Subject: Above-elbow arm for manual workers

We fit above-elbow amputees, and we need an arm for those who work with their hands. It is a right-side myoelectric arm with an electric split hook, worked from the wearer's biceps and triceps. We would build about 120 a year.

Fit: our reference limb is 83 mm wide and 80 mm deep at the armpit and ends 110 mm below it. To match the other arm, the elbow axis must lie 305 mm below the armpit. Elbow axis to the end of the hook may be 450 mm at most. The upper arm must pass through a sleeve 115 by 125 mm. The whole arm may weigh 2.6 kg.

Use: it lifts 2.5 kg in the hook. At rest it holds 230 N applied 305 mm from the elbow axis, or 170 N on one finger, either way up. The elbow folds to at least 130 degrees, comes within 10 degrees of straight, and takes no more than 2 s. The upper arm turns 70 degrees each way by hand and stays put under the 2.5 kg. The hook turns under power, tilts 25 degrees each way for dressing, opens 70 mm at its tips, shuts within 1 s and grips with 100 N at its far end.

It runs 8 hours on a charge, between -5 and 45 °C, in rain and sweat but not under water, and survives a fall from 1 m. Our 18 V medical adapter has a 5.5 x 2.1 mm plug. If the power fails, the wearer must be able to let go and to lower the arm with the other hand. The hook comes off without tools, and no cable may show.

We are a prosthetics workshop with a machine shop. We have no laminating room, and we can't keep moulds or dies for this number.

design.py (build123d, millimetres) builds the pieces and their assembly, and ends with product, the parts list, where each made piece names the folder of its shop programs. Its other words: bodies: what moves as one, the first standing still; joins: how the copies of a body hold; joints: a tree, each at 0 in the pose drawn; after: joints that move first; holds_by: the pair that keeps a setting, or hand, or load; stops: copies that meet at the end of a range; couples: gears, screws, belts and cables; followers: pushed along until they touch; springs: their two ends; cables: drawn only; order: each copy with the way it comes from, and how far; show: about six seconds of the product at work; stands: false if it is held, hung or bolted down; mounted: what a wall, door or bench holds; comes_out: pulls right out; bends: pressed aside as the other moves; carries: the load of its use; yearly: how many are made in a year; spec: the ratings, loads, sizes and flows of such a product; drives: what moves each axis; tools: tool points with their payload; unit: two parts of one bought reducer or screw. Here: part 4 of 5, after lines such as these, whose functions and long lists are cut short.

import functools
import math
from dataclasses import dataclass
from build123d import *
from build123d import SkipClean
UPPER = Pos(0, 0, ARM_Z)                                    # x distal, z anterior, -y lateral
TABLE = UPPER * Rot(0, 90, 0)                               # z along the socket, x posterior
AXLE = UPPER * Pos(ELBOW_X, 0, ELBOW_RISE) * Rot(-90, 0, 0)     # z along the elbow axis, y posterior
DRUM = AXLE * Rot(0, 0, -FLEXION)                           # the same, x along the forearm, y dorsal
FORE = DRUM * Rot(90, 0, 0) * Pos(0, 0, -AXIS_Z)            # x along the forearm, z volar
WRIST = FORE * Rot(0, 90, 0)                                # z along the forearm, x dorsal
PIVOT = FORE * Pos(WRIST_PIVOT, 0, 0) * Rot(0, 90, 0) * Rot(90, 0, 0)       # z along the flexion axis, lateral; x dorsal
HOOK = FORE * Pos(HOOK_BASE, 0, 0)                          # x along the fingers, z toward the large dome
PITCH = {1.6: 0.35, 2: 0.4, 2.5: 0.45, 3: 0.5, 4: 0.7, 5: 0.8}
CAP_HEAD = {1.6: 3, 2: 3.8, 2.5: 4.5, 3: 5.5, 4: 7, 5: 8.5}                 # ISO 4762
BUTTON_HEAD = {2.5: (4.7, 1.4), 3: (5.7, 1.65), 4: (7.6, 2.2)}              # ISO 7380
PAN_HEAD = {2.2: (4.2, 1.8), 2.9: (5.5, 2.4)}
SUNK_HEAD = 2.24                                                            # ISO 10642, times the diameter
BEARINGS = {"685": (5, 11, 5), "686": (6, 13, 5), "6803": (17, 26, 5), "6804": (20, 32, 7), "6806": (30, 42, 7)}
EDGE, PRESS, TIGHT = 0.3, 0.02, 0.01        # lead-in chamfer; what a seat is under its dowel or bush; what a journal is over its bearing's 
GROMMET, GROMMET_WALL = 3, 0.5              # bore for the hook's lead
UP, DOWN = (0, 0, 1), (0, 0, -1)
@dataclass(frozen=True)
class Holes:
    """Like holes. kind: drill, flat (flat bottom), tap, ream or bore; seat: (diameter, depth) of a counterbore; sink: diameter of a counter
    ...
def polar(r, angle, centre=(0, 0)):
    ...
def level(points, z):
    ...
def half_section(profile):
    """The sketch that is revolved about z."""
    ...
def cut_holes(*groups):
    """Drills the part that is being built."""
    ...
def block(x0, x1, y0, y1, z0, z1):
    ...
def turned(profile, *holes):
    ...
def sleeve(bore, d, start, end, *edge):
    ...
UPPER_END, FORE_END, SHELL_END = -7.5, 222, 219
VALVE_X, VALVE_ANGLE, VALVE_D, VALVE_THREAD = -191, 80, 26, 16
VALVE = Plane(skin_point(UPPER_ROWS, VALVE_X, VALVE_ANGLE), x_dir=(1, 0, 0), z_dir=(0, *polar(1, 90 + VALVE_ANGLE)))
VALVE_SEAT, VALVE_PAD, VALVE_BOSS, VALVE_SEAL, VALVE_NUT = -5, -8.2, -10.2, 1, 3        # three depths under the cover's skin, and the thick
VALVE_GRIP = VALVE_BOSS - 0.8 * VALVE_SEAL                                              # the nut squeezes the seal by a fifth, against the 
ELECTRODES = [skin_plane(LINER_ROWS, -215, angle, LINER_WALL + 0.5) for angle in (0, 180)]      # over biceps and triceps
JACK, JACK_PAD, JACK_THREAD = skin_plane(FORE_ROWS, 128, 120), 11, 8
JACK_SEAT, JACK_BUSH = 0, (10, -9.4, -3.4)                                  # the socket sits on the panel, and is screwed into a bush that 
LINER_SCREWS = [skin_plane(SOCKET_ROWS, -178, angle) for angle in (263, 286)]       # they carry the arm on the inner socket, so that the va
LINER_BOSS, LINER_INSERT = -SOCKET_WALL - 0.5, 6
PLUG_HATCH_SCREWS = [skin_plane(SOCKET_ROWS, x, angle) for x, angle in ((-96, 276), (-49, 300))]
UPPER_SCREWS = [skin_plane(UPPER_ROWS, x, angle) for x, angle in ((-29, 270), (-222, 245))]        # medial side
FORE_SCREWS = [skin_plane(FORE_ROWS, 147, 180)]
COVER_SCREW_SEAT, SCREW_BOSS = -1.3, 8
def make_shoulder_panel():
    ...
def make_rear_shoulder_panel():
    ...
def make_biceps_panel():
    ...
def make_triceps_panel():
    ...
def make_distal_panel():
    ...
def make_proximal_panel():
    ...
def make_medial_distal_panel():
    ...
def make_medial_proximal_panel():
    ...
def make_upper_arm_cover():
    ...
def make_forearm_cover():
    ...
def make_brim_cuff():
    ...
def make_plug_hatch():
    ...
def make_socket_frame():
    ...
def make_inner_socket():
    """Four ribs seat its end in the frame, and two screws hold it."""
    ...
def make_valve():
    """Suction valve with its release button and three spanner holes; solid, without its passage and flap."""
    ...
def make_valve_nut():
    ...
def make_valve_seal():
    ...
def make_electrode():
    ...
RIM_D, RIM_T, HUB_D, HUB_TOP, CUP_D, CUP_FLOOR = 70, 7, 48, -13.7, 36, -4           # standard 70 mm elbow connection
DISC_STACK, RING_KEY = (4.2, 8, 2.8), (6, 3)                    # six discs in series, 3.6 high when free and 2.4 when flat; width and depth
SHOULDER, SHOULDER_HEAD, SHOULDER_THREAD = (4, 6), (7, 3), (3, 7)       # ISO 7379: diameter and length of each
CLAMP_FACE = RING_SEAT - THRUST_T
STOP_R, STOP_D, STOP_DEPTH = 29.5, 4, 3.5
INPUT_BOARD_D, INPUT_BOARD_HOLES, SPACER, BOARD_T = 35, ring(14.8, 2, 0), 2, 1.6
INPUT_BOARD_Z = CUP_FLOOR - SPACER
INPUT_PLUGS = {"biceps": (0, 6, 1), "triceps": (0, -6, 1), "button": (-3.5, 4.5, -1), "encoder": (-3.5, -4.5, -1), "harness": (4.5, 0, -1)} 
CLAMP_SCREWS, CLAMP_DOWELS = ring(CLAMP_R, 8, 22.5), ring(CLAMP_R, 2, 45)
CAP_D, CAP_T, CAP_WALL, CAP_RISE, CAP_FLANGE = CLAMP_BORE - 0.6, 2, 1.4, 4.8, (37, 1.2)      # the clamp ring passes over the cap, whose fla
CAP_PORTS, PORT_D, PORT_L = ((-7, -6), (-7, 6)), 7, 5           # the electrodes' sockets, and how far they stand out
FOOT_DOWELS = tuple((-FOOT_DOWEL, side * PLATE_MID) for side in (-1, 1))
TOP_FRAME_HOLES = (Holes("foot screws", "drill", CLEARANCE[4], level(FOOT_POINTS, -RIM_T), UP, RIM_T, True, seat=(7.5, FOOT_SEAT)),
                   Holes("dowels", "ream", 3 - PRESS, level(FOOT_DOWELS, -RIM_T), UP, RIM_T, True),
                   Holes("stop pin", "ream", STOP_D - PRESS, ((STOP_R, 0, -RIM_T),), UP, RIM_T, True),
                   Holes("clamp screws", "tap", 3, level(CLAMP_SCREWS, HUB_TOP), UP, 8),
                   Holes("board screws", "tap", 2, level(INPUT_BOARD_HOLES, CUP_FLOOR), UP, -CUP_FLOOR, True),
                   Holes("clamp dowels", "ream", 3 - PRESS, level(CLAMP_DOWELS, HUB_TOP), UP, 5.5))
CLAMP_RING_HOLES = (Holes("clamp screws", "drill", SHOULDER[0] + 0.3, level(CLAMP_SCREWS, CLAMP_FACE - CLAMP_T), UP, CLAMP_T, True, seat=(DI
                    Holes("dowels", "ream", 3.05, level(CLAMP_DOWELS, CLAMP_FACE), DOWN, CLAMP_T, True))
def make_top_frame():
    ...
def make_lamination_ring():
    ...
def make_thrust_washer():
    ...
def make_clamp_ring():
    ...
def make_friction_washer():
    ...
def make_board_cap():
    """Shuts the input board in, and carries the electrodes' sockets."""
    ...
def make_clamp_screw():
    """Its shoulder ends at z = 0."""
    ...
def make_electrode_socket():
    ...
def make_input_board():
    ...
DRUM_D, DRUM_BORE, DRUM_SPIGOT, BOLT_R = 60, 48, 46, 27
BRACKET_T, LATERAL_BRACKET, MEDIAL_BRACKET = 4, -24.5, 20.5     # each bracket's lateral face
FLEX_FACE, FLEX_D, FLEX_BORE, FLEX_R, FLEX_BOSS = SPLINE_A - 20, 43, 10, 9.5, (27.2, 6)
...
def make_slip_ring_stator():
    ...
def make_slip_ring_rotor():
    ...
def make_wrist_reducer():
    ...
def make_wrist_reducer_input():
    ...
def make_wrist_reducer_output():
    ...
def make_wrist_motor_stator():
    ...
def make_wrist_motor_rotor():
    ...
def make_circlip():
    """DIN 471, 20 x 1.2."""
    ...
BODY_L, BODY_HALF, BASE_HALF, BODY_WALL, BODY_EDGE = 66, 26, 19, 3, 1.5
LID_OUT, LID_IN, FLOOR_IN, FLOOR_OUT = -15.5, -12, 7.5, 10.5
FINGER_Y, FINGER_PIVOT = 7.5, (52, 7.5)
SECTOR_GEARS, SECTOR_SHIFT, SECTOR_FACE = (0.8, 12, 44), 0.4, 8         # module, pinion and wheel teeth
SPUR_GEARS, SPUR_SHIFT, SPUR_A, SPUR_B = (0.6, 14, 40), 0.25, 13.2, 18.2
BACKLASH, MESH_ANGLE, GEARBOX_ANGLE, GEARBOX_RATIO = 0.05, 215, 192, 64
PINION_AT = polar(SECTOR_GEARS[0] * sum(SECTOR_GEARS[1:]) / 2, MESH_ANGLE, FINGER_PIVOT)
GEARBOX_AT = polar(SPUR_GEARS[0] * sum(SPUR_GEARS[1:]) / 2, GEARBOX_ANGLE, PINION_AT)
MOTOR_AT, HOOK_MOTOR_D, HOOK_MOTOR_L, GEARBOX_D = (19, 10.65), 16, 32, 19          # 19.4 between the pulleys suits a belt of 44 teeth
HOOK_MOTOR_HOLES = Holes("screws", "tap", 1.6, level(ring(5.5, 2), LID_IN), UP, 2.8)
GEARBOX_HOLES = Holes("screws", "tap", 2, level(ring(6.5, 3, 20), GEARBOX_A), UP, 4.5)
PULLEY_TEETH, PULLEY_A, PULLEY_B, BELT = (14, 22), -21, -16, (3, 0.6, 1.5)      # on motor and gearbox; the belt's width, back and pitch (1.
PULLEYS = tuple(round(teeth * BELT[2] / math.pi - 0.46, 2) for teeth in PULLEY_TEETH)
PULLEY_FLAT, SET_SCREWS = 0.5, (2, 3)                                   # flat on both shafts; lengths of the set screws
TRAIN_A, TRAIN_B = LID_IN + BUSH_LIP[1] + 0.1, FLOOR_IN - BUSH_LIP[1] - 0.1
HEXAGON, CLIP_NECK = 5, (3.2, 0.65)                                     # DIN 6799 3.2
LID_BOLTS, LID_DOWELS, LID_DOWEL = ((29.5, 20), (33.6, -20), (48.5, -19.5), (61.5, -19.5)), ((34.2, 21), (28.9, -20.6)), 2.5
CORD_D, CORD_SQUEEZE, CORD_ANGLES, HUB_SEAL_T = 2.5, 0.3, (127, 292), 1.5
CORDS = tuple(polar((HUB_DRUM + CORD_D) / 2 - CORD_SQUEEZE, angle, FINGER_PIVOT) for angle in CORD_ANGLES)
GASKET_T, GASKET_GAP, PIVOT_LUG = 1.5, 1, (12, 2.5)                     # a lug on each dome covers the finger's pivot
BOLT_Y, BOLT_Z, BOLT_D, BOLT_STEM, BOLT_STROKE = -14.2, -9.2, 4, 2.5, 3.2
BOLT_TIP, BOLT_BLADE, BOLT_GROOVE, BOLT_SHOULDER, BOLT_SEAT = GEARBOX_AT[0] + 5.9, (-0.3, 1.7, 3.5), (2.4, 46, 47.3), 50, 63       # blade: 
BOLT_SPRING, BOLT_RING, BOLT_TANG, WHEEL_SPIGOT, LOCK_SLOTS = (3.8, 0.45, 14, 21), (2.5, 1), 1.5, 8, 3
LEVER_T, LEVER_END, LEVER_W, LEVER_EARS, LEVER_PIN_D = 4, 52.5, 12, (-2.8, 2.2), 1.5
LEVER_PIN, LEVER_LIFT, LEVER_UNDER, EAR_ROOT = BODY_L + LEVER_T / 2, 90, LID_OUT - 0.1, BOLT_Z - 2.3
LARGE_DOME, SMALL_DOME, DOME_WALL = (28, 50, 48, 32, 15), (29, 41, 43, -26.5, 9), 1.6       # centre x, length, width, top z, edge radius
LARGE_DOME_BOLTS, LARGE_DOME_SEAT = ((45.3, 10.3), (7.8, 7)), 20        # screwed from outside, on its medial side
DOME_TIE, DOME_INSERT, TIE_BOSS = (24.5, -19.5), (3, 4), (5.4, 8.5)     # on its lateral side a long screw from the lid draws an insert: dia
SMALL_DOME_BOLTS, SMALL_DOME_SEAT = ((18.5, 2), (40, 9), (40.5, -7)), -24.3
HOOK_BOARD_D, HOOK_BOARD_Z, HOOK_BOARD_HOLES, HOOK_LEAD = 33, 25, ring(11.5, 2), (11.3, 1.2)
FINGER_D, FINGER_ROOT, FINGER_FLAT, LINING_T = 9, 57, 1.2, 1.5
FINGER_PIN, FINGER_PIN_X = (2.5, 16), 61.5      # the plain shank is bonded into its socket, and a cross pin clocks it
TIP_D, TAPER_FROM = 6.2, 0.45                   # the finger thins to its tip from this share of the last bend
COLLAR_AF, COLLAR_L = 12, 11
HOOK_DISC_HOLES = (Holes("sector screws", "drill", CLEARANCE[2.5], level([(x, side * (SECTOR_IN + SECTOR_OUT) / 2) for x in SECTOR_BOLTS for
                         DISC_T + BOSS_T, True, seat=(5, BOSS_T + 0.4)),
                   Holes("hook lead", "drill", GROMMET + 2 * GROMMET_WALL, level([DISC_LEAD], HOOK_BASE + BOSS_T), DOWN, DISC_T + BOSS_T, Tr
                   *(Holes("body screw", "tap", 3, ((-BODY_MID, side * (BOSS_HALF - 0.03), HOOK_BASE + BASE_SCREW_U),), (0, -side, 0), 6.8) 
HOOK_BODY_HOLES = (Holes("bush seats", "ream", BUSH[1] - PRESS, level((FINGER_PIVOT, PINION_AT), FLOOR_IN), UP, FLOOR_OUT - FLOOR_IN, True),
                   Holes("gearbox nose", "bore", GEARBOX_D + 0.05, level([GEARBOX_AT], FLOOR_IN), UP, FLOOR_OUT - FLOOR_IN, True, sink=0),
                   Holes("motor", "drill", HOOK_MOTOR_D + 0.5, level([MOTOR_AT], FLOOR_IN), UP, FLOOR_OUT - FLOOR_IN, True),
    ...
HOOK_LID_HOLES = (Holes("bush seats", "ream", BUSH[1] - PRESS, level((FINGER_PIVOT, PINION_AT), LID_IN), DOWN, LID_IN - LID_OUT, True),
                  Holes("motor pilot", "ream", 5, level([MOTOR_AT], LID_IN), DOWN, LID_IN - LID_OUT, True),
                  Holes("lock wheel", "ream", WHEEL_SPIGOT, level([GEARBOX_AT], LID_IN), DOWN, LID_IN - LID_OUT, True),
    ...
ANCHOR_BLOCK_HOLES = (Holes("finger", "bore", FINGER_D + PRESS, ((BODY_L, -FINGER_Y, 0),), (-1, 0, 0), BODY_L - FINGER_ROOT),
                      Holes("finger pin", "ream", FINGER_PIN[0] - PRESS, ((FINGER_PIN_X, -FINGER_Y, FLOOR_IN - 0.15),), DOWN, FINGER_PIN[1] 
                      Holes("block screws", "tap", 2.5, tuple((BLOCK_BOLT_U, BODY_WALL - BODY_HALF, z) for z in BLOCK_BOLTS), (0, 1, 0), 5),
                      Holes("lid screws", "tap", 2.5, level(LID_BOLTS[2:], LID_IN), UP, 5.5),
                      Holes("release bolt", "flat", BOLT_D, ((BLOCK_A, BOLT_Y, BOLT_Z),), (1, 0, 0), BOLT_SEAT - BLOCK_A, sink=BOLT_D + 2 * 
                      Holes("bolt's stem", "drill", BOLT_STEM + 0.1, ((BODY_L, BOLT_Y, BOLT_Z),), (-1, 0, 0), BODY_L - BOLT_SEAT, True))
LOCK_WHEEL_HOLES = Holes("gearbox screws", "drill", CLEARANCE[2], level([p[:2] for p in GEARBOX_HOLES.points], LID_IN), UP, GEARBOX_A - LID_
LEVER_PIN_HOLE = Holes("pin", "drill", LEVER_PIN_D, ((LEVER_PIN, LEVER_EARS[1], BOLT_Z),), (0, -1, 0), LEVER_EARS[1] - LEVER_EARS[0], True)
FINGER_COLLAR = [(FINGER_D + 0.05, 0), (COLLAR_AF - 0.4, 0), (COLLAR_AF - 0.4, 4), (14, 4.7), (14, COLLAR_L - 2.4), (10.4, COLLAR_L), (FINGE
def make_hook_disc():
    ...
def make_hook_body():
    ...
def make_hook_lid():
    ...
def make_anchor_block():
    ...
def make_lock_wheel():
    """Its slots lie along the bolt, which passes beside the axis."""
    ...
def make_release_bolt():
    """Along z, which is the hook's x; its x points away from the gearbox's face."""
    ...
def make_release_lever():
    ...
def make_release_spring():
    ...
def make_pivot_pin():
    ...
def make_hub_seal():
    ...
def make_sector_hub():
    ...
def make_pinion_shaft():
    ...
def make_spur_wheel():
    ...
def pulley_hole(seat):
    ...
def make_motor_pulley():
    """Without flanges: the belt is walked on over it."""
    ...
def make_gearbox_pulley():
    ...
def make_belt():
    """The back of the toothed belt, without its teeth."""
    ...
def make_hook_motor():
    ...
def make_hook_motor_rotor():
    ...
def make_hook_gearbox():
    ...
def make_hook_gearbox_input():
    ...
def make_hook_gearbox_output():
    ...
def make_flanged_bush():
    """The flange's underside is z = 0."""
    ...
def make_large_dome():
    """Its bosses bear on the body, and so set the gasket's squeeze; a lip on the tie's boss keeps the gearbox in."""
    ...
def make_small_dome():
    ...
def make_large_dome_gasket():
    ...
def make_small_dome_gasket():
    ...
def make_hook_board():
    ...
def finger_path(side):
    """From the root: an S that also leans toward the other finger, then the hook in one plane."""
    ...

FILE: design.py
def finger_tip(side, share):
    """Plane and radius of a section of the taper, which leans toward the other finger so that the flat keeps its depth."""
    *_, hook, run = finger_path(side)
    path, thinner = Wire([hook.trim(TAPER_FROM, 1), run]), (FINGER_D - TIP_D) / 2 * share
    return Plane(path @ share - Vector(0, side * thinner, 0), x_dir=(0, -side, 0), z_dir=path % share), FINGER_D / 2 - thinner


def finger_hole(side):
    return Holes("pin", "drill", FINGER_PIN[0] + 0.05, ((FINGER_PIN_X, side * FINGER_Y, -FINGER_D / 2),), UP, FINGER_D, True)


def finger(side):
    *root, hook, _ = finger_path(side)
    sections = [finger_tip(side, k / 16) for k in range(17)]
    end, radius = sections[-1]
    with BuildPart() as part:
        with BuildSketch(Plane(root[0] @ 0, x_dir=(0, -side, 0), z_dir=(1, 0, 0))):
            Circle(FINGER_D / 2)
        sweep(path=Wire([*root, hook.trim(0, TAPER_FROM)]))
        chamfer(part.faces().sort_by(Axis.X)[0].edges(), 0.5)
        loft([Face(Wire.make_circle(r, plane)) for plane, r in sections])
        add(Solid.make_sphere(radius, end, 0, 90))
        add(block(BODY_L + 12, 160, -LINING_T, LINING_T, -40, 40), mode=Mode.SUBTRACT)      # the flat for the lining
        cut_holes(finger_hole(side))
    return part.part


def make_fixed_finger():
    return finger(-1)


def make_moving_finger():
    return finger(1)


def lining_outline():
    """Along the hook, in the plane of the fingers' flats."""
    hook = [Vector(p.X, p.Z) for p in (finger_path(1)[5] @ 0, finger_path(1)[5] @ 0.5, finger_path(1)[5] @ 1, finger_path(1)[6] @ 1)]
    with BuildSketch() as sketch:
        with BuildLine():
            ThreePointArc(*hook[:3])
            Line(*hook[2:])
            offset(amount=2.4)
        make_face()
    return sketch.sketch


def make_finger_lining():
    with BuildPart() as lining:
        extrude(lining_outline(), amount=LINING_T, dir=UP)
    return lining.part


def collar_hexagon():
    return RegularPolygon(COLLAR_AF / 2, 6, major_radius=False)


def make_finger_collar():
    """Bonded on the finger; a spanner on it twists the finger out of its socket once the pin is driven out."""
    hexagon = collar_hexagon()
    with BuildPart() as collar:
        revolve(half_section(FINGER_COLLAR), Axis.Z)
        extrude(hexagon, amount=COLLAR_L, mode=Mode.INTERSECT)
    return collar.part


# ======== Standard parts ========
def screw(head, d, length, socket):
    """Head on z = 0, shank toward -z."""
    top = max(p[1] for p in head)
    with BuildPart() as part:
        revolve(half_section([(0, -length), (d, -length, 0.12 * d), *head, (0, top)]), Axis.Z)
        with BuildSketch(Plane.XY.offset(top)):
            RegularPolygon(socket / 2, 6, major_radius=False)
        extrude(amount=-0.4 * d, mode=Mode.SUBTRACT)
    return part.part


@functools.cache
def cap_screw(d, length):
    return screw([(d, 0), (CAP_HEAD[d], 0), (CAP_HEAD[d], d, 0.1 * d)], d, length, 0.8 * d)


@functools.cache
def button_screw(d, length):
    across, high = BUTTON_HEAD[d]
    return screw([(d, 0), (across, 0), (across, 0.15 * high), (0.91 * across, 0.4 * high), (0.8 * d, high)], d, length, 0.62 * d)


@functools.cache
def sunk_screw(d, length):
    return screw([(d, (1 - SUNK_HEAD) * d / 2), (SUNK_HEAD * d, 0)], d, length, 0.66 * d)


@functools.cache
def tapping_screw(d, length):
    across, high = PAN_HEAD[d]
    with BuildPart() as part:
        revolve(half_section([(0, -length), (0.2 * d, -length), (d, 0.8 * d - length), (d, 0), (across, 0), (across, 0.58 * high), (0.67 * across, high), (0, high)]), Axis.Z)
        with Locations(Pos(0, 0, high), Pos(0, 0, high) * Rot(0, 0, 90)):
            Box(d, 0.25 * d, high, mode=Mode.SUBTRACT)
    return part.part


def set_screw(d, length):
    """Tip on z = -length."""
    return screw([(d, 0)], d, length, 0.45 * d)


@functools.cache
def dowel(d, length):
    return turned([(0, 0), (d, 0, 0.1 * d), (d, length, 0.1 * d), (0, length)])


@functools.cache
def bearing_ring(name, outer):
    bore, d, width = BEARINGS[name]
    split = bore + 0.32 * (d - bore)
    seat, race = (d, split + 0.1) if outer else (bore, split)
    return turned([(seat, 0, 0.2), (seat, width, 0.2), (race, width), (race, 0)])


@functools.cache
def grommet(bore, length):
    return sleeve(bore, bore + 2 * GROMMET_WALL, 0, length)


def make_e_clip():
    with BuildPart() as clip:
        with BuildSketch():
            Circle(3.65)
            Circle(CLIP_NECK[0] / 2, mode=Mode.SUBTRACT)
            Rectangle(4, 2.7, align=(Align.MIN, Align.CENTER), mode=Mode.SUBTRACT)
        extrude(amount=0.6)
    return clip.part


def o_ring(bore, cord):
    with BuildPart() as part:
        Torus((bore + cord) / 2, cord / 2)
    return part.part


def heads(frame, points, way):
    """Places for screws that go in along way."""
    return [frame * Plane(point, z_dir=-Vector(way)).location for point in points]


def seated(frame, holes):
    """Places for the screws of these holes."""
    return heads(frame, [Vector(p) + Vector(holes.way) * (holes.seat[1] if holes.seat else 0) for p in holes.points], holes.way)


# ======== Places ========
def meshed(phase, teeth, mate_teeth, angle):
    """How far a gear is turned to mesh with one at phase, from which it lies at angle."""
    return angle + 180 - (0.5 - (angle - phase) * teeth / 360) * 360 / mate_teeth


PINION_PHASE = meshed(0, SECTOR_GEARS[2], SECTOR_GEARS[1], MESH_ANGLE)
PINION = HOOK * Pos(*PINION_AT) * Rot(0, 0, PINION_PHASE)
GEARBOX, HOOK_MOTOR = HOOK * Pos(*GEARBOX_AT), HOOK * Pos(*MOTOR_AT)
GEARBOX_PHASE = meshed(PINION_PHASE, SPUR_GEARS[2], SPUR_GEARS[1], GEARBOX_ANGLE)
HOOK_BOARD = HOOK * Pos(LARGE_DOME[0], 0, HOOK_BOARD_Z) * Rot(180, 0, 0)
BOLT = HOOK * Pos(0, BOLT_Y, BOLT_Z) * Rot(0, 90, 0)
LATCH = WRIST * Pos(LATCH_X, 0, LATCH_Z) * Rot(-90, 0, 0)
PAWL, CAM = DRUM * UNLOCK, DRUM * UNLOCK * Pos(CAM_R, 0)
INPUT_BOARD = TABLE * Pos(0, 0, INPUT_BOARD_Z) * Rot(180, 0, 0)
CONTROLLER_BOARD = FORE * Pos(CONTROLLER_X, 0, CONTROLLER_Z)
BOARD_CAP = TABLE * Pos(0, 0, HUB_TOP - CAP_RISE)
AT_VALVE, AT_JACK = UPPER * VALVE.location, FORE * JACK.location
LINER_SCREW_PLACES = [UPPER * at.location for at in LINER_SCREWS]
PLUG_HATCH_SCREW_PLACES = [UPPER * at.location * Pos(0, 0, COVER_SCREW_SEAT) for at in PLUG_HATCH_SCREWS]
HATCH_SCREW_PLACES = [FORE * at.location * Pos(0, 0, COVER_SCREW_SEAT) for at in HATCH_SCREWS]

SHELL_SCREW_PLACES = [place for face, side in ((LATERAL_BRACKET, -1), (CAP_FACE, 1)) for place in heads(DRUM, level(SHELL_BOLTS, face + side * (BRACKET_BOSS[1] + SHELL_SEAT)), (0, 0, -side))]
CRADLE_SCREW_PLACES = [place for face, side in ((LATERAL_BRACKET, -1), (CAP_FACE, 1)) for place in heads(DRUM, level(CRADLE_BOLTS, face), (0, 0, -side))]
SET_SCREW_PLACES = [Pos(PULLEY_FLAT + length, 0, (PULLEY_A + PULLEY_B) / 2) * Rot(0, 90, 0) for length in SET_SCREWS]
GROMMET_PLACES = [WRIST * Pos(*SLIP_LEAD, MOUNT_A), HOOK * Pos(*HOOK_LEAD, FLOOR_IN)]
COVER_SCREW_PLACES = [frame * at.location * Pos(0, 0, COVER_SCREW_SEAT) for frame, planes in ((UPPER, UPPER_SCREWS), (FORE, FORE_SCREWS)) for at in planes]

if __name__ == "__main__":
    electrode, collar, lining, pivot_bush, bush = make_electrode(), make_finger_collar(), make_finger_lining(), make_pivot_bush(), make_flanged_bush()
    spacer, hub_seal, cord = sleeve(2.2, 4, 0, SPACER), make_hub_seal(), turned([(0, 0), (CORD_D, 0), (CORD_D, FLOOR_IN - LID_IN), (0, FLOOR_IN - LID_IN)])
    disc_stack, clamp_screw, electrode_socket, insert = sleeve(*DISC_STACK[:2], 0, DISC_STACK[2]), make_clamp_screw(), make_electrode_socket(), sleeve(4, 5, -LINER_INSERT, 0)
    assembly = Compound(children=[
        UPPER * make_socket_frame(),  # Socket frame-1
        UPPER * make_inner_socket(),  # Inner socket-1
        UPPER * make_brim_cuff(),  # Brim cuff-1
        *[place * Pos(0, 0, LINER_BOSS) * insert for place in LINER_SCREW_PLACES],  # Socket insert
        *[place * button_screw(4, 8) for place in LINER_SCREW_PLACES],  # Socket screw
        UPPER * make_plug_hatch(),  # Plug hatch-1
        *[place * tapping_screw(2.2, 6.5) for place in PLUG_HATCH_SCREW_PLACES],  # Plug hatch screw
        UPPER * make_upper_arm_cover(),  # Upper arm cover-1
        UPPER * make_shoulder_panel(),  # Shoulder panel-1
        UPPER * make_rear_shoulder_panel(),  # Rear shoulder panel-1
        UPPER * make_biceps_panel(),  # Biceps panel-1
        UPPER * make_triceps_panel(),  # Triceps panel-1
        *[place * tapping_screw(2.2, 6.5) for place in COVER_SCREW_PLACES],  # Cover screw
        AT_VALVE * make_valve(),  # Suction valve-1
        AT_VALVE * Pos(0, 0, VALVE_BOSS - VALVE_SEAL) * make_valve_seal(),  # Valve seal-1
        AT_VALVE * Pos(0, 0, VALVE_GRIP - VALVE_NUT) * make_valve_nut(),  # Valve nut-1
        *[UPPER * at.location * electrode for at in ELECTRODES],  # Electrode
        TABLE * make_lamination_ring(),  # Lamination ring-1
        TABLE * make_top_frame(),  # Top frame-1
        TABLE * Pos(0, 0, UPPER_END) * make_friction_washer(),  # Friction washer-1
        TABLE * Pos(0, 0, CLAMP_FACE) * make_thrust_washer(),  # Thrust washer-1
        TABLE * make_clamp_ring(),  # Clamp ring-1
        *[TABLE * Pos(*p, HUB_TOP - 4.5) * dowel(3, 10) for p in CLAMP_DOWELS],  # Clamp dowel
        *[place * disc_stack for place in seated(TABLE, CLAMP_RING_HOLES[0])],  # Disc spring stack
        *[place * clamp_screw for place in heads(TABLE, level(CLAMP_SCREWS, HUB_TOP), UP)],  # Clamp screw
        BOARD_CAP * make_board_cap(),  # Board cap-1
        *[BOARD_CAP * Pos(*p) * electrode_socket for p in CAP_PORTS],  # Electrode socket
        *[TABLE * Pos(*p, -4) * dowel(3, 8) for p in FOOT_DOWELS],  # Frame dowel
        TABLE * Pos(STOP_R, 0, UPPER_END - 3) * dowel(STOP_D, 10),  # Stop pin-1
        *[place * cap_screw(4, 12) for place in seated(TABLE, TOP_FRAME_HOLES[0])],  # Foot screw
        *[TABLE * Pos(*p, INPUT_BOARD_Z) * spacer for p in INPUT_BOARD_HOLES],  # Board spacer
        INPUT_BOARD * make_input_board(),  # Input board-1
        *[place * cap_screw(2, 6) for place in heads(INPUT_BOARD, level(INPUT_BOARD_HOLES, BOARD_T), DOWN)],  # Input board screw
        AXLE * make_lateral_side_plate(),  # Lateral side plate-1
        AXLE * make_medial_side_plate(),  # Medial side plate-1
        AXLE * Pos(*BUFFER, MEDIAL_BRACKET) * dowel(BUFFER_PIN, 12),  # Buffer pin-1
        AXLE * Pos(*BUFFER, MEDIAL_BRACKET) * sleeve(BUFFER_PIN, BUFFER_D, 0, BRACKET_T),  # Buffer-1
        AXLE * make_angle_sensor(),  # Elbow encoder-1
        UPPER * make_lateral_elbow_shell(),  # Lateral elbow shell-1
        UPPER * make_medial_elbow_shell(),  # Medial elbow shell-1
        *[place * sunk_screw(3, 6) for side in (-1, 1) for place in heads(AXLE, level(SHELL_SCREWS, side * CHEEK_SEAT), (0, 0, -side))],  # Elbow shell screw
        heads(UPPER, [(SHELL_TIE[0], 3, SHELL_TIE[1])], (0, -1, 0))[0] * tapping_screw(2.9, 9.5),  # Shell tie screw-1
        UPPER * BUTTON.location * make_power_button(),  # Power and stop button-1
        *[AXLE * Pos(*p, FLEX_FACE - 4) * dowel(3, 8) for p in FLEX_DOWELS],  # Flexspline dowel
        AXLE * make_flexspline(),  # Flexspline-1
        *[place * cap_screw(5, 12) for place in seated(AXLE, side_plate_holes(-1)[-1])],  # Flexspline screw
        DRUM * Pos(0, 0, TRUNNION_A) * bearing_ring("6806", False),  # Lateral elbow bearing inner-1
        DRUM * Pos(0, 0, TRUNNION_A) * bearing_ring("6806", True),  # Lateral elbow bearing outer-1
        DRUM * Pos(0, 0, WEB_IN[1]) * bearing_ring("6803", False),  # Medial elbow bearing inner-1
        DRUM * Pos(0, 0, WEB_IN[1]) * bearing_ring("6803", True),  # Medial elbow bearing outer-1
        DRUM * Pos(0, 0, SHAFT_A - 5) * bearing_ring("685", False),  # Lateral rotor bearing inner-1
        DRUM * Pos(0, 0, SHAFT_A - 5) * bearing_ring("685", True),  # Lateral rotor bearing outer-1
        DRUM * Pos(0, 0, SHAFT_B) * bearing_ring("686", False),  # Medial rotor bearing inner-1
        DRUM * Pos(0, 0, SHAFT_B) * bearing_ring("686", True),  # Medial rotor bearing outer-1
        DRUM * make_gear_drum(),  # Gear drum-1
        DRUM * make_circular_spline(),  # Circular spline-1
        DRUM * make_wave_generator(),  # Wave generator-1
        DRUM * make_motor_drum(),  # Motor drum-1
        DRUM * Rot(0, 0, LEAD_ANGLE) * Pos(DRUM_BORE / 2, 0, MOTOR_END) * Rot(0, 90, 0) * make_drum_grommet(),  # Drum grommet-1
        *[place * grommet(GROMMET, 3) for place in GROMMET_PLACES],  # Grommet
        WRIST * Pos(*DISC_LEAD, DISC_A) * grommet(GROMMET, DISC_T + BOSS_T),  # Disc grommet-1
        DRUM * make_elbow_stator(),  # Elbow stator-1
        DRUM * make_elbow_rotor(),  # Elbow rotor-1
        DRUM * make_rotor_shaft(),  # Rotor shaft-1
        DRUM * make_clutch_ring(),  # No-back brake ring-1
        DRUM * make_clutch_hub(),  # No-back brake hub-1
        DRUM * make_clutch_input(),  # No-back brake input-1
        DRUM * make_wave_spacer(),  # Wave spacer-1
        DRUM * make_overload_ring(),  # Overload clutch ring-1
        PAWL * make_brake_collar(),  # Brake collar-1
        PAWL * make_brake_retaining_ring(),  # Brake retaining ring-1
        PAWL * Pos(0, 0, PAWL_Z) * make_brake_pawl(),  # Brake pawl-1
        PAWL * Pos(PAWL_END, 0, PAWL_SPRING_Z) * Rot(0, 90, 0) * make_pawl_spring(),  # Pawl spring-1
        PAWL * make_pawl_housing(),  # Pawl housing-1
        *[place * tapping_screw(2.2, 9.5) for place in heads(PAWL, level(HOUSING_BOLTS, CAP_FACE), DOWN)],  # Housing screw
        CAM * make_unlock_cam(),  # Unlock cam-1
        CAM * Pos(0, 0, sum(CAM_GROOVE[1:]) / 2) * o_ring(*CAM_RING),  # Cam O-ring-1
        CAM * make_unlock_knob(),  # Unlock knob-1
        CAM * Pos(0, 0, KNOB_SEAT) * cap_screw(2.5, 8),  # Knob screw-1
        DRUM * make_harness_cassette(),  # Harness cassette-1
        *[place * cap_screw(2, 4) for place in heads(DRUM, level(CASSETTE_BOLTS, CAP_FACE + CASSETTE_SEAT), DOWN)],  # Cassette screw
        DRUM * make_end_cap(),  # End cap-1
        DRUM * Pos(0, 0, NECK_END - 2) * turned([(0, 0), (6, 0, 0.2), (6, 2, 0.2), (0, 2)]),  # Encoder magnet-1
        DRUM * make_lateral_bracket(),  # Lateral bracket-1
        DRUM * make_medial_bracket(),  # Medial bracket-1
        *[place * sunk_screw(3, 35) for place in seated(DRUM, bracket_holes(-1)[1])],  # Gear screw
        *[place * sunk_screw(3, 12) for place in seated(DRUM, bracket_holes(1)[1])],  # End cap screw
        FORE * make_battery_cradle(),  # Battery cradle-1
        FORE * make_battery(),  # Battery-1
        *[place * tapping_screw(2.9, 13) for place in CRADLE_SCREW_PLACES],  # Cradle screw
        CONTROLLER_BOARD * make_controller_board(),  # Controller board-1
        *[place * tapping_screw(2.2, 6.5) for place in heads(CONTROLLER_BOARD, level(CONTROLLER_HOLES, BOARD_T), DOWN)],  # Controller screw
        FORE * make_forearm_shell(),  # Forearm shell-1
        FORE * CROOK.location * make_crook_membrane(),  # Crook membrane-1
        *[place * button_screw(4, 10) for place in SHELL_SCREW_PLACES],  # Forearm screw
        FORE * make_forearm_cover(),  # Forearm cover-1
        FORE * make_distal_panel(),  # Distal panel-1
        FORE * make_proximal_panel(),  # Proximal panel-1
        FORE * make_medial_distal_panel(),  # Medial distal panel-1
        FORE * make_medial_proximal_panel(),  # Medial proximal panel-1
        AT_JACK * make_socket_bush(),  # Socket bush-1
        AT_JACK * Pos(0, 0, JACK_SEAT) * make_charging_socket(),  # Charging socket-1
        FORE * make_hatch_gasket(),  # Hatch gasket-1
        FORE * make_service_hatch(),  # Service hatch-1
        *[place * tapping_screw(2.2, 6.5) for place in HATCH_SCREW_PLACES],  # Hatch screw
        WRIST * make_wrist_ring(),  # Wrist ring-1
        *[WRIST * Pos(0, 0, z) * bearing_ring("6804", False) for z in WRIST_BEARINGS],  # Wrist bearing inner
        *[WRIST * Pos(0, 0, z) * bearing_ring("6804", True) for z in WRIST_BEARINGS],  # Wrist bearing outer
        WRIST * make_wrist_hub(),  # Wrist hub-1
        WRIST * make_drive_dog(),  # Drive dog-1
        WRIST * sleeve(SLIPPER[0] - 2 * PRESS, SLIPPER[1] + 2 * PRESS, SLIPPER_B - SLIPPER[2], SLIPPER_B),  # Slip clutch ring-1
        WRIST * make_coaxial_plug(),  # Coaxial plug-1
        WRIST * Pos(*DRIVE_DOWEL, FLANGE_A + 0.5) * dowel(KEEPER_D, 8),  # Drive dowel-1
        WRIST * Pos(*KEEPER, FLANGE_A + 0.25) * dowel(KEEPER_D, 5),  # Latch keeper-1
        LATCH * make_latch_pin(),  # Latch pin-1
        LATCH * Pos(0, 0, LATCH_LAND[1]) * make_latch_spring(),  # Latch spring-1
        WRIST * make_wrist_plug(),  # Wrist plug-1
        WRIST * make_coaxial_socket(),  # Coaxial socket-1
        WRIST * Pos(0, 0, WRIST_BEARINGS[0]) * make_circlip(),  # Circlip-1
        WRIST * make_slip_ring_stator(),  # Slip ring stator-1
        WRIST * make_slip_ring_rotor(),  # Slip ring rotor-1
        WRIST * make_motor_mount(),  # Motor mount-1
        *[place * cap_screw(2.5, 8) for place in heads(WRIST, level(MOUNT_BOLTS, MOUNT_A), UP)],  # Mount screw
        WRIST * make_wrist_reducer(),  # Wrist reducer-1
        WRIST * make_wrist_reducer_input(),  # Wrist reducer input-1
        WRIST * make_wrist_reducer_output(),  # Wrist reducer output-1
        WRIST * make_wrist_motor_stator(),  # Wrist motor stator-1
        WRIST * make_wrist_motor_rotor(),  # Wrist motor rotor-1
        *[place * cap_screw(2, 6) for place in seated(WRIST, MOTOR_MOUNT_HOLES[0])],  # Reducer screw
        WRIST * make_lock_slider(),  # Lock slider-1
        WRIST * Pos(LOCK_SPRING_END, 0, LOCK_SPRING_Z) * Rot(0, 90, 0) * make_lock_spring(),  # Lock spring-1
        WRIST * make_lug_plate(),  # Lug plate-1
        *[place * cap_screw(2.5, 10) for place in seated(WRIST, LUG_PLATE_HOLES[0])],  # Lug plate screw
        PIVOT * make_lateral_lock_sector(),  # Lateral lock sector-1
        PIVOT * make_medial_lock_sector(),  # Medial lock sector-1
        *[PIVOT * Rot(turn, 0, 0) * pivot_bush for turn in (0, 180)],  # Pivot bush
        *[PIVOT * Rot(turn, 0, 0) * Pos(0, 0, PIVOT_BUSH[-1][1]) * cap_screw(3, 10) for turn in (0, 180)],  # Pivot screw
        WRIST * make_hook_disc(),  # Hook disc-1
        *[place * cap_screw(2.5, 8) for place in seated(WRIST, HOOK_DISC_HOLES[0])],  # Sector screw
        HOOK * make_hook_body(),  # Hook body-1
        *[place * button_screw(3, 10) for holes in HOOK_BODY_HOLES[-2:] for place in seated(HOOK, holes)],  # Base screw
        HOOK * make_hook_lid(),  # Hook lid-1
        *[HOOK * Pos(*p, LID_OUT) * dowel(LID_DOWEL, 8) for p in LID_DOWELS],  # Lid dowel
        *[place * button_screw(2.5, 6) for place in seated(HOOK, HOOK_LID_HOLES[5])],  # Lid screw
        *[HOOK * Pos(*p, z) * Rot(turn, 0, 0) * bush for z, turn in ((FLOOR_IN, 180), (LID_IN, 0)) for p in (FINGER_PIVOT, PINION_AT)],  # Flanged bush
        HOOK_MOTOR * make_hook_motor(),  # Hook motor-1
        HOOK_MOTOR * make_hook_motor_rotor(),  # Hook motor rotor-1
        *[place * cap_screw(1.6, 4) for place in seated(HOOK, HOOK_LID_HOLES[4])],  # Hook motor screw
        HOOK_MOTOR * make_motor_pulley(),  # Motor pulley-1
        HOOK_MOTOR * SET_SCREW_PLACES[0] * set_screw(2, SET_SCREWS[0]),  # Motor pulley screw-1
        GEARBOX * SET_SCREW_PLACES[1] * set_screw(2, SET_SCREWS[1]),  # Gearbox pulley screw-1
        HOOK * make_belt(),  # Belt-1
        GEARBOX * make_gearbox_pulley(),  # Gearbox pulley-1
        GEARBOX * make_hook_gearbox(),  # Hook gearbox-1
        GEARBOX * make_hook_gearbox_input(),  # Hook gearbox input-1
        GEARBOX * Rot(0, 0, GEARBOX_PHASE) * make_hook_gearbox_output(),  # Hook gearbox output pinion-1
        GEARBOX * make_lock_wheel(),  # Lock wheel-1
        *[place * cap_screw(2, 5) for place in seated(GEARBOX, LOCK_WHEEL_HOLES)],  # Gearbox screw
        BOLT * make_release_bolt(),  # Release bolt-1
        BOLT * Pos(0, 0, sum(BOLT_GROOVE[1:]) / 2) * o_ring(*BOLT_RING),  # Bolt O-ring-1
        BOLT * Pos(0, 0, BOLT_SHOULDER) * make_release_spring(),  # Release spring-1
        HOOK * Pos(0, BOLT_Y) * make_release_lever(),  # Release lever-1
        HOOK * Pos(LEVER_PIN, BOLT_Y + LEVER_EARS[1], BOLT_Z) * Rot(90, 0, 0) * sleeve(0.9, LEVER_PIN_D + PRESS, 0, LEVER_PIN_HOLE.depth),  # Lever pin-1
        PINION * make_pinion_shaft(),  # Pinion shaft-1
        PINION * make_spur_wheel(),  # Spur wheel-1
        PINION * Pos(0, 0, SPUR_B + 0.05) * make_e_clip(),  # E-clip-1
        HOOK * Pos(*FINGER_PIVOT) * make_sector_hub(),  # Sector hub-1
        HOOK * Pos(*FINGER_PIVOT) * make_pivot_pin(),  # Pivot pin-1
        *[HOOK * Pos(*FINGER_PIVOT, z) * hub_seal for z in (TRAIN_A - HUB_SEAL_T, TRAIN_B)],  # Hub seal
        *[HOOK * Pos(*p, LID_IN) * cord for p in CORDS],  # Sealing cord
        *[HOOK * Pos(FINGER_PIN_X, side * FINGER_Y, top - FINGER_PIN[1]) * dowel(*FINGER_PIN) for side, top in ((-1, FLOOR_IN + 2), (1, TRAIN_B - EDGE))],  # Finger pin
        HOOK * make_anchor_block(),  # Anchor block-1
        *[place * button_screw(2.5, 6) for place in seated(HOOK, HOOK_BODY_HOLES[8])],  # Block screw
        HOOK * make_fixed_finger(),  # Fixed finger-1
        HOOK * make_moving_finger(),  # Moving finger-1
        *[HOOK * Pos(BODY_L, side * FINGER_Y) * Rot(0, 90, 0) * collar for side in (-1, 1)],  # Finger collar
        *[HOOK * Pos(0, y) * Rot(90, 0, 0) * lining for y in (0, LINING_T)],  # Finger lining
        HOOK * Pos(0, 0, FLOOR_OUT) * make_large_dome_gasket(),  # Large dome gasket-1
        HOOK * make_large_dome(),  # Large dome-1
        *[place * cap_screw(2, 12) for place in heads(HOOK, level(LARGE_DOME_BOLTS, LARGE_DOME_SEAT), DOWN)],  # Large dome screw
        HOOK * Pos(*DOME_TIE, FLOOR_OUT) * Rot(180, 0, 0) * sleeve(2, DOME_INSERT[0], -DOME_INSERT[1], 0),  # Dome insert-1
        seated(HOOK, HOOK_LID_HOLES[6])[0] * cap_screw(2, 30),  # Dome tie screw-1
        HOOK_BOARD * make_hook_board(),  # Hook board-1
        *[place * tapping_screw(2.2, 6.5) for place in heads(HOOK, level([(LARGE_DOME[0] + x, y) for x, y in HOOK_BOARD_HOLES], HOOK_BOARD_Z - BOARD_T), UP)],  # Hook board screw
        HOOK * Pos(0, 0, LID_OUT - GASKET_T) * make_small_dome_gasket(),  # Small dome gasket-1
        HOOK * make_small_dome(),  # Small dome-1
        *[place * cap_screw(2, 12) for place in heads(HOOK, level(SMALL_DOME_BOLTS, SMALL_DOME_SEAT), UP)],  # Small dome screw
    ])


# ======== Product ========
def at(frame, *point):
    return [round(v, 3) for v in (frame * Pos(*point)).position]


def way(frame, *direction):
    return [round(v, 5) for v in ((frame * Pos(*direction)).position - frame.position).normalized()]


def each(name, count=1, first=1):
    return [f"{name}-{k}" for k in range(first, first + count)]


def ones(*names):
    return [f"{name}-1" for name in names]


def tapped(*groups):
    return [{"male": False, "d": h.d, "pitch": h.lead, "from": list(p), "to": list(Vector(p) + Vector(h.way) * h.depth)} for h in groups if h.kind == "tap" for p in h.points]


def thread(male, d, pitch, start, end):
    return [{"male": male, "d": d, "pitch": pitch, "from": list(start), "to": list(end)}]


def made(name, material, finish, **more):
    return {name: {"folder": name.lower().replace(" ", "_").replace("-", "_"), "material": material, "finish": finish, **more}}


def unit(bought, material, finish, pieces, **more):
    return {name: {"bought": bought, "material": material, "finish": finish, "grams": grams, **more.get(name.replace(" ", "_").replace("-", "_"), {})} for name, grams in pieces.items()}


def put(copies, frame=None, direction=UP, travel=30, **more):
    step = {"put": [copies] if isinstance(copies, str) else copies, **more}
    return step if frame is None else {**step, "from": way(frame, *direction), "travel": travel}


def pushed(frame, direction, by, *names):
    return {copy: [by * v for v in way(frame, *direction)] for copy in ones(*names)}


def group(name, *steps):
    return {"group": name, "steps": list(steps)}


def lead(d, finish, *stations):
    return {"d": d, "finish": finish, "through": [[body, at(frame, *point), way(frame, *heading)] for body, frame, point, heading in stations]}


def service_loop(first):
    """Two loose turns in the socket frame, which let the inner socket be drawn out."""
    radius, start, pitch = SERVICE_LOOP
    return [("socket", UPPER * Pos(0, 0, LOOP_Z) * Rot(first + 90 * k, 0, 0), (start + pitch * k / 4, 0, radius), (pitch / math.tau, -radius, 0)) for k in range(9)]


def on_spiral(body, radius, angle, z=HARNESS_Z):
    return body, AXLE, (*polar(radius, angle), z), (*polar(1, angle - 90), 0)


def side_plug(body, board, plug):
    x, y, facing = plug
    return body, board, (x, y, BOARD_T + 1.3), (*polar(-1, facing), 0)

def top_plug(name, aside=0):
    x, y, _ = CONTROLLER_PLUGS[name]
    return "forearm", CONTROLLER_BOARD, (x + aside, y, BOARD_T + UPRIGHT_PLUGS[name] - 2), DOWN


def upright_plug(name, inward=1, aside=0):
    x, y, side = INPUT_PLUGS[name]
    return "elbow", INPUT_BOARD, (x, y + aside, BOARD_T / 2 + 4.5 * side), (0, 0, -side * inward)


AL, AL7, STAINLESS, HARD_STAINLESS, CASE_STEEL = "aluminium 6061-T6", "aluminium 7075-T6", "stainless steel 303", "stainless steel 420", "case-hardening steel 16MnCr5"
GREY, WEAVE, GLOSS, SATIN, ANODISED, BRIGHT = "#5a5a5e paint", "#2a2a2d plastic", "#070708 paint", "#1b1b1d plastic", "#1e1e21 anodised", "#c9cbce anodised"
PLUS_X, MINUS_X, PLUS_Y, MINUS_Y = (1, 0, 0), (-1, 0, 0), (0, 1, 0), (0, -1, 0)
SERVICE_LOOP, LOOP_Z = (22, -130, 28), 7         # radius, start and pitch; height of its axis
NOSE_THREAD = level([(0, 0)], MOUNT_A - REDUCER_L) + level([(0, 0)], MOUNT_A - REDUCER_L + MOTOR_NOSE[2])
SCREWS = {**dict.fromkeys(("Cover screw", "Hatch screw", "Plug hatch screw", "Controller screw", "Hook board screw"), "TAPPING 2.2x6.5"),
          "Socket insert": "INSERT M4x6", "Socket screw": "ISO7380 M4x8", "Clamp dowel": "ISO2338 3x10", "Frame dowel": "ISO2338 3x8",
          "Foot screw": "ISO4762 M4x12 12.9", "Input board screw": "ISO4762 M2x6", "Elbow shell screw": "ISO10642 M3x6", "Shell tie screw": "TAPPING 2.9x9.5", "Flexspline screw": "ISO4762 M5x12 12.9",
          "End cap screw": "ISO10642 M3x12", "Housing screw": "TAPPING 2.2x9.5", "Knob screw": "ISO4762 M2.5x8", "Cassette screw": "ISO4762 M2x4",
          "Cradle screw": "TAPPING 2.9x13", "Forearm screw": "ISO7380 M4x10", "Mount screw": "ISO4762 M2.5x8", "Reducer screw": "ISO4762 M2x6", "Drive dowel": "ISO2338 3x8", "Latch keeper": "ISO2338 3x5",
          "Sector screw": "ISO4762 M2.5x8", "Lid dowel": "ISO2338 2.5x8", "Lid screw": "ISO7380 M2.5x6", "Hook motor screw": "ISO4762 M1.6x4", "Gearbox screw": "ISO4762 M2x5", "E-clip": "DIN6799 3.2",
          "Finger pin": "ISO2338 2.5x16", "Bolt O-ring": "ORING 2.5x1", "Cam O-ring": "ORING 3x1", "Motor pulley screw": "ISO4026 M2x2", "Gearbox pulley screw": "ISO4026 M2x3",
          "Large dome screw": "ISO4762 M2x12", "Dome insert": "INSERT M2x4", "Dome tie screw": "ISO4762 M2x30", "Small dome screw": "ISO4762 M2x12",
          **{f"{name} {part}": f"BEARING {size}" for name, size in (("Lateral elbow bearing", 6806), ("Medial elbow bearing", 6803), ("Lateral rotor bearing", 685), ("Medial rotor bearing", 686),
                                                                       ("Wrist bearing", 6804)) for part in ("inner", "outer")}}

product = {
    "name": "Above-elbow myoelectric arm prosthesis with electric split hook",
    "yearly": 120,
    "pieces": {
        **made("Socket frame", "PA12", GLOSS), **made("Inner socket", "PA12", "#1b1b1d paint"), **made("Upper arm cover", "PA12", GREY), **made("Forearm cover", "PA12", GREY),
        **{k: v for name in ("Shoulder", "Rear shoulder", "Biceps", "Triceps", "Distal", "Proximal", "Medial distal", "Medial proximal") for k, v in made(f"{name} panel", "PA12", WEAVE).items()},
        **made("Valve seal", "silicone", "clear"), **made("Lamination ring", AL, "#55565a anodised"), **made("Top frame", AL7, BRIGHT),
        **made("Friction washer", "phenolic laminate", "#2b1d14 plastic"), **made("Thrust washer", "phenolic laminate", "#2b1d14 plastic"), **made("Plug hatch", "PA12", GLOSS),
        **made("Clamp ring", AL, "aluminium"), **made("Board cap", "PA12", SATIN), **made("Input board", "FR4", "green"),
        **made("Lateral side plate", AL7, "aluminium"), **made("Medial side plate", AL7, "aluminium"),
        **made("Lateral elbow shell", "PA12", SATIN), **made("Medial elbow shell", "PA12", SATIN),
        **made("Gear drum", AL, ANODISED), **made("Motor drum", AL, ANODISED), **made("End cap", AL, ANODISED),
        **made("Rotor shaft", STAINLESS, "stainless steel"), **made("Lateral bracket", AL, ANODISED), **made("Medial bracket", AL, ANODISED),
        **made("Wave spacer", AL, "aluminium"), **made("Brake collar", HARD_STAINLESS, "stainless steel"), **made("Brake pawl", HARD_STAINLESS, "stainless steel"),
        **made("Unlock cam", STAINLESS, "stainless steel"), **made("Unlock knob", "PA12", SATIN), **made("Pawl housing", "PA12", SATIN), **made("Harness cassette", "PA12", SATIN),
        **{k: v for name in ("Pawl", "Latch", "Lock", "Release") for k, v in made(f"{name} spring", "stainless steel 304", "stainless steel").items()},
        **made("Battery cradle", "PA12", SATIN), **made("Controller board", "FR4", "green"), **made("Crook membrane", "rubber EPDM", "black rubber"),
        **made("Forearm shell", "PA12", GLOSS), **made("Service hatch", "PA12", GLOSS),
        **unit("threaded insert M8 x 1, 10 x 6", "brass C360", "brass", {"Socket bush": 1.4}, Socket_bush={"threads": thread(False, JACK_THREAD, 1, *((0, 0, z) for z in JACK_BUSH[1:]))}),
        **made("Wrist ring", AL, ANODISED), **made("Wrist hub", AL7, ANODISED), **made("Motor mount", AL, "aluminium"),
        **made("Drive dog", HARD_STAINLESS, "stainless steel"), **made("Latch pin", STAINLESS, "stainless steel"), **made("Wrist plug", AL7, BRIGHT),
        **made("Lock slider", HARD_STAINLESS, "stainless steel"), **made("Lug plate", AL7, BRIGHT),
        **made("Lateral lock sector", HARD_STAINLESS, "stainless steel"), **made("Medial lock sector", HARD_STAINLESS, "stainless steel"), **made("Pivot bush", HARD_STAINLESS, "stainless steel"),
        **made("Hook disc", AL7, BRIGHT), **made("Hook body", AL, ANODISED), **made("Hook lid", AL, BRIGHT),
        **made("Pinion shaft", CASE_STEEL, "nickel"), **made("Spur wheel", CASE_STEEL, "nickel"), **made("Sector hub", CASE_STEEL, "nickel"), **made("Pivot pin", HARD_STAINLESS, "stainless steel"),
        **made("Anchor block", AL, ANODISED, threads=tapped(*ANCHOR_BLOCK_HOLES)),
        **made("Lock wheel", HARD_STAINLESS, "stainless steel"), **made("Release bolt", HARD_STAINLESS, "stainless steel"), **made("Release lever", AL7, BRIGHT),
        **made("Fixed finger", "titanium grade 2", "stainless steel"), **made("Moving finger", "titanium grade 2", "stainless steel"), **made("Finger collar", STAINLESS, "stainless steel"),
        **made("Hub seal", "foam", "black rubber"), **made("Large dome gasket", "foam", "black rubber"), **made("Small dome gasket", "foam", "black rubber"),
        **made("Finger lining", "rubber NBR", "#6b6558 rubber"), **made("Large dome", "PA12", GLOSS), **made("Small dome", "PA12", GLOSS), **made("Hook board", "FR4", "green"),
        **{name: {"bought": size} for name, size in SCREWS.items()},
        "Lug plate screw": {"bought": "ISO4762 M2.5x10", "finish": "stainless steel"}, "Pivot screw": {"bought": "ISO4762 M3x10", "finish": "stainless steel"},
        "Base screw": {"bought": "ISO7380 M3x10", "finish": "stainless steel"}, "Block screw": {"bought": "ISO7380 M2.5x6", "finish": "blackened steel"},
        "Gear screw": {"bought": "ISO10642 M3x35", "finish": "blackened steel"}, "Charging socket": {"bought": "JACK 5.5x2.1", "finish": "blackened steel"},
        **unit("one-way suction socket valve with release button, M16 x 1", AL, "aluminium", {"Suction valve": 12},
               Suction_valve={"threads": thread(True, VALVE_THREAD, 1, (0, 0, VALVE_GRIP + 0.2), (0, 0, -14.5))}),
        **unit("soft edge profile for 2 mm walls, with bulb and sealing lip, skin-safe chloroprene rubber 30 Shore A, cut to 285", "rubber", "#1b1b1d rubber", {"Brim cuff": 16}),
        **unit("slotted ring nut M16 x 1", AL, "aluminium", {"Valve nut": 1.4}, Valve_nut={"threads": thread(False, VALVE_THREAD, 1, (0, 0, 0), (0, 0, VALVE_NUT))}),
        **unit("active myoelectric skin electrode sensor 5 V, 27 x 18 x 9.5", "ABS", "grey plastic", {"Electrode": 4.5}),
        **unit("sealed panel socket 7 mm, 3 ways, keyed, with pigtail", "PA6", "black plastic", {"Electrode socket": 0.6}),
        **unit("stack of 6 disc springs DIN 2093 A8, 8 x 4.2 x 0.4, in series, 185 N at 2.8", "stainless spring steel 301", "stainless steel", {"Disc spring stack": 0.7}),
        **unit("shoulder screw ISO 7379 4 x 6, M3", "alloy steel 42CrMo4", "blackened steel", {"Clamp screw": 1.8},
               Clamp_screw={"threads": thread(True, SHOULDER_THREAD[0], PITCH[3], (0, 0, 0), (0, 0, -SHOULDER_THREAD[1]))}),
        **unit("spring pin ISO 8752 1.5 x 5", "stainless spring steel 301", "stainless steel", {"Lever pin": 0.05}),
        **unit("self-adhesive closed-cell foam sealing tape 2 x 1.5, cut to 175", "foam", "black rubber", {"Hatch gasket": 0.08}),
        **unit("round rubber cord 2.5, cut to 19.5", "rubber NBR", "black rubber", {"Sealing cord": 0.12}),
        **unit("tolerance ring 10 x 11.5 x 8, torque limiter 2.2 N m", "stainless spring steel 301", "stainless steel", {"Slip clutch ring": 0.5}),
        **unit("coaxial wrist plug, 4 ways 3 A", "PBT-GF30", "black plastic", {"Coaxial plug": 2.2}), **unit("coaxial wrist socket, 4 ways 3 A", "PBT-GF30", "black plastic", {"Coaxial socket": 1.8}),
        **unit("hardened dowel pin ISO 8734 4 x 10", "bearing steel 100Cr6", "steel", {"Stop pin": 1}), **unit("hardened dowel pin ISO 8734 4 x 12", "bearing steel 100Cr6", "steel", {"Buffer pin": 1.2}),
        **unit("nylon spacer 2.2 x 4 x 2", "PA6", "white plastic", {"Board spacer": 0.03}),
        **unit("silicone grommet 6 x 3.8 x 6, slot 5 x 2.8", "silicone", "black rubber", {"Drum grommet": 0.07}),
        **unit("silicone grommet sleeve 3 x 4 x 3", "silicone", "black rubber", {"Grommet": 0.02}),
        **unit("silicone sleeve 3 x 4, cut to 10.5", "silicone", "black rubber", {"Disc grommet": 0.07}),
        **unit("rubber buffer sleeve 4 x 8 x 4", "rubber NBR", "black rubber", {"Buffer": 0.2}),
        **unit("Hall angle encoder module 5 V, on-axis, 12 bit", "FR4", "green plastic", {"Elbow encoder": 2}),
        **unit("neodymium disc magnet 6 x 2, diametrically magnetised", "NdFeB N35", "nickel", {"Encoder magnet": 0.42}),
        **unit("sealed latching push button switch 24 V 0.1 A, low profile", "PA6", "#141416 plastic", {"Power and stop button": 2}),
        **unit("high-torque cup-type strain wave gear set CSG-17-100, with tapped clamp ring: rated 31 N m, repeated peak 70, momentary 143", "alloy steel 42CrMo4", "blackened steel",
               {"Circular spline": 73, "Flexspline": 29, "Wave generator": 48}, Flexspline={"threads": tapped(*FLEXSPLINE_HOLES)}),
        **unit("hardened dowel pin ISO 8734 3 x 8", "bearing steel 100Cr6", "steel", {"Flexspline dowel": 0.44}),
        **unit("greased tolerance ring 32 x 33 x 5, torque limiter 0.6 to 0.75 N m", "stainless spring steel 301", "stainless steel", {"Overload clutch ring": 0.6}),
        **unit("frameless brushless motor 48 x 12, 11.1 V 35 W, 0.2 N m, with Hall sensors", "electrical steel M270-35A", "copper", {"Elbow stator": 62, "Elbow rotor": 22}),
        **unit("no-back roller brake 32 x 6, holds 1 N m", "bearing steel 100Cr6", "steel", {"No-back brake ring": 18, "No-back brake hub": 11, "No-back brake input": 11}),
        **unit("lithium-ion battery pack 3S1P 18650, 11.1 V 3.5 Ah, with protection board and thermistor", "PVC", "#2458a8 plastic", {"Battery": 150}),
        **unit("internal spiral retaining ring VHM-38, light, for a 38 bore, 0.53 thick", "stainless spring steel 301", "stainless steel", {"Brake retaining ring": 1.1}),
        **unit("circlip DIN 471 20 x 1.2", "spring steel", "blackened steel", {"Circlip": 1.3}),
        **unit("pancake slip ring, 4 ways 3 A, bore 15", "PBT-GF30", "black plastic", {"Slip ring stator": 9, "Slip ring rotor": 4}),
        **unit("planetary and cycloidal reducer 25 mm, 59:1, 2.2 N m, with no-back brake", "stainless steel 304", "steel", {"Wrist reducer": 42, "Wrist reducer input": 0.8, "Wrist reducer output": 4},
               Wrist_reducer={"threads": tapped(REDUCER_HOLES) + thread(False, *MOTOR_NOSE[:2], *NOSE_THREAD)}),
        **unit("brushless motor 20 x 20, 11.1 V 10 W, 0.02 N m, with Hall encoder", "stainless steel 304", "steel", {"Wrist motor stator": 18, "Wrist motor rotor": 9},
               Wrist_motor_stator={"threads": thread(True, *MOTOR_NOSE[:2], *NOSE_THREAD)}),
        **unit("brushed DC motor 16 x 32, 7.4 V 8 W, with Hall encoder and suppression capacitor", "stainless steel 304", "steel", {"Hook motor": 22, "Hook motor rotor": 11},
               Hook_motor={"threads": tapped(HOOK_MOTOR_HOLES)}),
        **unit("planetary gearbox 19 mm, 64:1, 1.3 N m, with backstop brake and case-hardened output pinion, 58 HRC", "stainless steel 304", "steel",
               {"Hook gearbox": 30, "Hook gearbox input": 0.5, "Hook gearbox output pinion": 4}, Hook_gearbox={"threads": tapped(GEARBOX_HOLES)},
               Hook_gearbox_output_pinion={"material": CASE_STEEL, "finish": "nickel"}),
        **unit("timing pulley 1.5GT, 14 teeth, bore 2", "brass C360", "brass", {"Motor pulley": 0.9}, Motor_pulley={"threads": tapped(pulley_hole(PULLEYS[0]))}),
        **unit("flanged timing pulley 1.5GT, 22 teeth, bore 2", "brass C360", "brass", {"Gearbox pulley": 3.2}, Gearbox_pulley={"threads": tapped(pulley_hole(PULLEYS[1]))}),
        **unit("timing belt 1.5GT, 44 teeth, 3 wide", "rubber", "black rubber", {"Belt": 0.2}),
        **unit("flanged sintered bronze bush 6 x 8 x 4, flange 10 x 1", "sintered bronze", "bronze", {"Flanged bush": 0.8}),
    },
    "bodies": {
        "socket": ones("Socket frame"),
        "elbow": [*ones("Top frame", "Friction washer", "Thrust washer", "Clamp ring", "Board cap", "Input board", "Lateral side plate", "Medial side plate", "Stop pin", "Buffer pin", "Buffer",
                        "Elbow encoder", "Lateral elbow shell", "Medial elbow shell", "Shell tie screw", "Power and stop button", "Flexspline", "Lateral elbow bearing inner",
                        "Medial elbow bearing outer", "Lateral rotor bearing outer"),
                  *each("Clamp screw", 8), *each("Disc spring stack", 8), *each("Clamp dowel", 2), *each("Electrode socket", 2), *each("Frame dowel", 2), *each("Foot screw", 4),
                  *each("Board spacer", 2), *each("Input board screw", 2), *each("Elbow shell screw", 4), *each("Flexspline screw", 6), *each("Flexspline dowel", 2)],
        "forearm": [*ones("Gear drum", "Circular spline", "Motor drum", "Elbow stator", "End cap", "Encoder magnet", "Lateral bracket", "Medial bracket", "Pawl housing", "Pawl spring", "Harness cassette",
                          "Lateral elbow bearing outer", "Medial elbow bearing inner", "Battery cradle", "Battery", "Controller board", "Forearm shell", "Socket bush", "Crook membrane", "Forearm cover",
                          "Distal panel", "Proximal panel", "Medial distal panel", "Medial proximal panel", "Charging socket", "Wrist ring", "Slip ring stator", "Motor mount",
                          "Wrist reducer", "Wrist motor stator", "Drum grommet", "Grommet", "Service hatch", "Hatch gasket", "Brake retaining ring"),
                    *each("Hatch screw", 2), "Medial rotor bearing outer-1", "Cover screw-3", *each("Gear screw", 8), *each("End cap screw", 4), *each("Housing screw", 2), *each("Cassette screw", 2),
                    *each("Cradle screw", 4), *each("Controller screw", 4), *each("Forearm screw", 4), *each("Wrist bearing outer", 2), *each("Mount screw", 3), *each("Reducer screw", 3)],
        "elbow rotor": ones("Rotor shaft", "Elbow rotor", "No-back brake input", "No-back brake hub", "Wave generator", "Wave spacer", "Lateral rotor bearing inner", "Medial rotor bearing inner"),
        "brake ring": ones("No-back brake ring", "Overload clutch ring", "Brake collar"),
        "pawl": ones("Brake pawl"),
        "unlock cam": ones("Unlock cam", "Cam O-ring", "Unlock knob", "Knob screw"),
        "wrist": [*ones("Wrist hub", "Circlip", "Slip ring rotor", "Wrist reducer output", "Drive dog", "Slip clutch ring", "Coaxial plug", "Drive dowel", "Latch keeper", "Latch spring"),
                  *each("Wrist bearing inner", 2)],
        "wrist rotor": ones("Wrist motor rotor", "Wrist reducer input"),
        "latch": ones("Latch pin"),
        "wrist plug": [*ones("Wrist plug", "Coaxial socket", "Lug plate", "Lock spring"), *each("Lug plate screw", 4)],
        "slider": ones("Lock slider"),
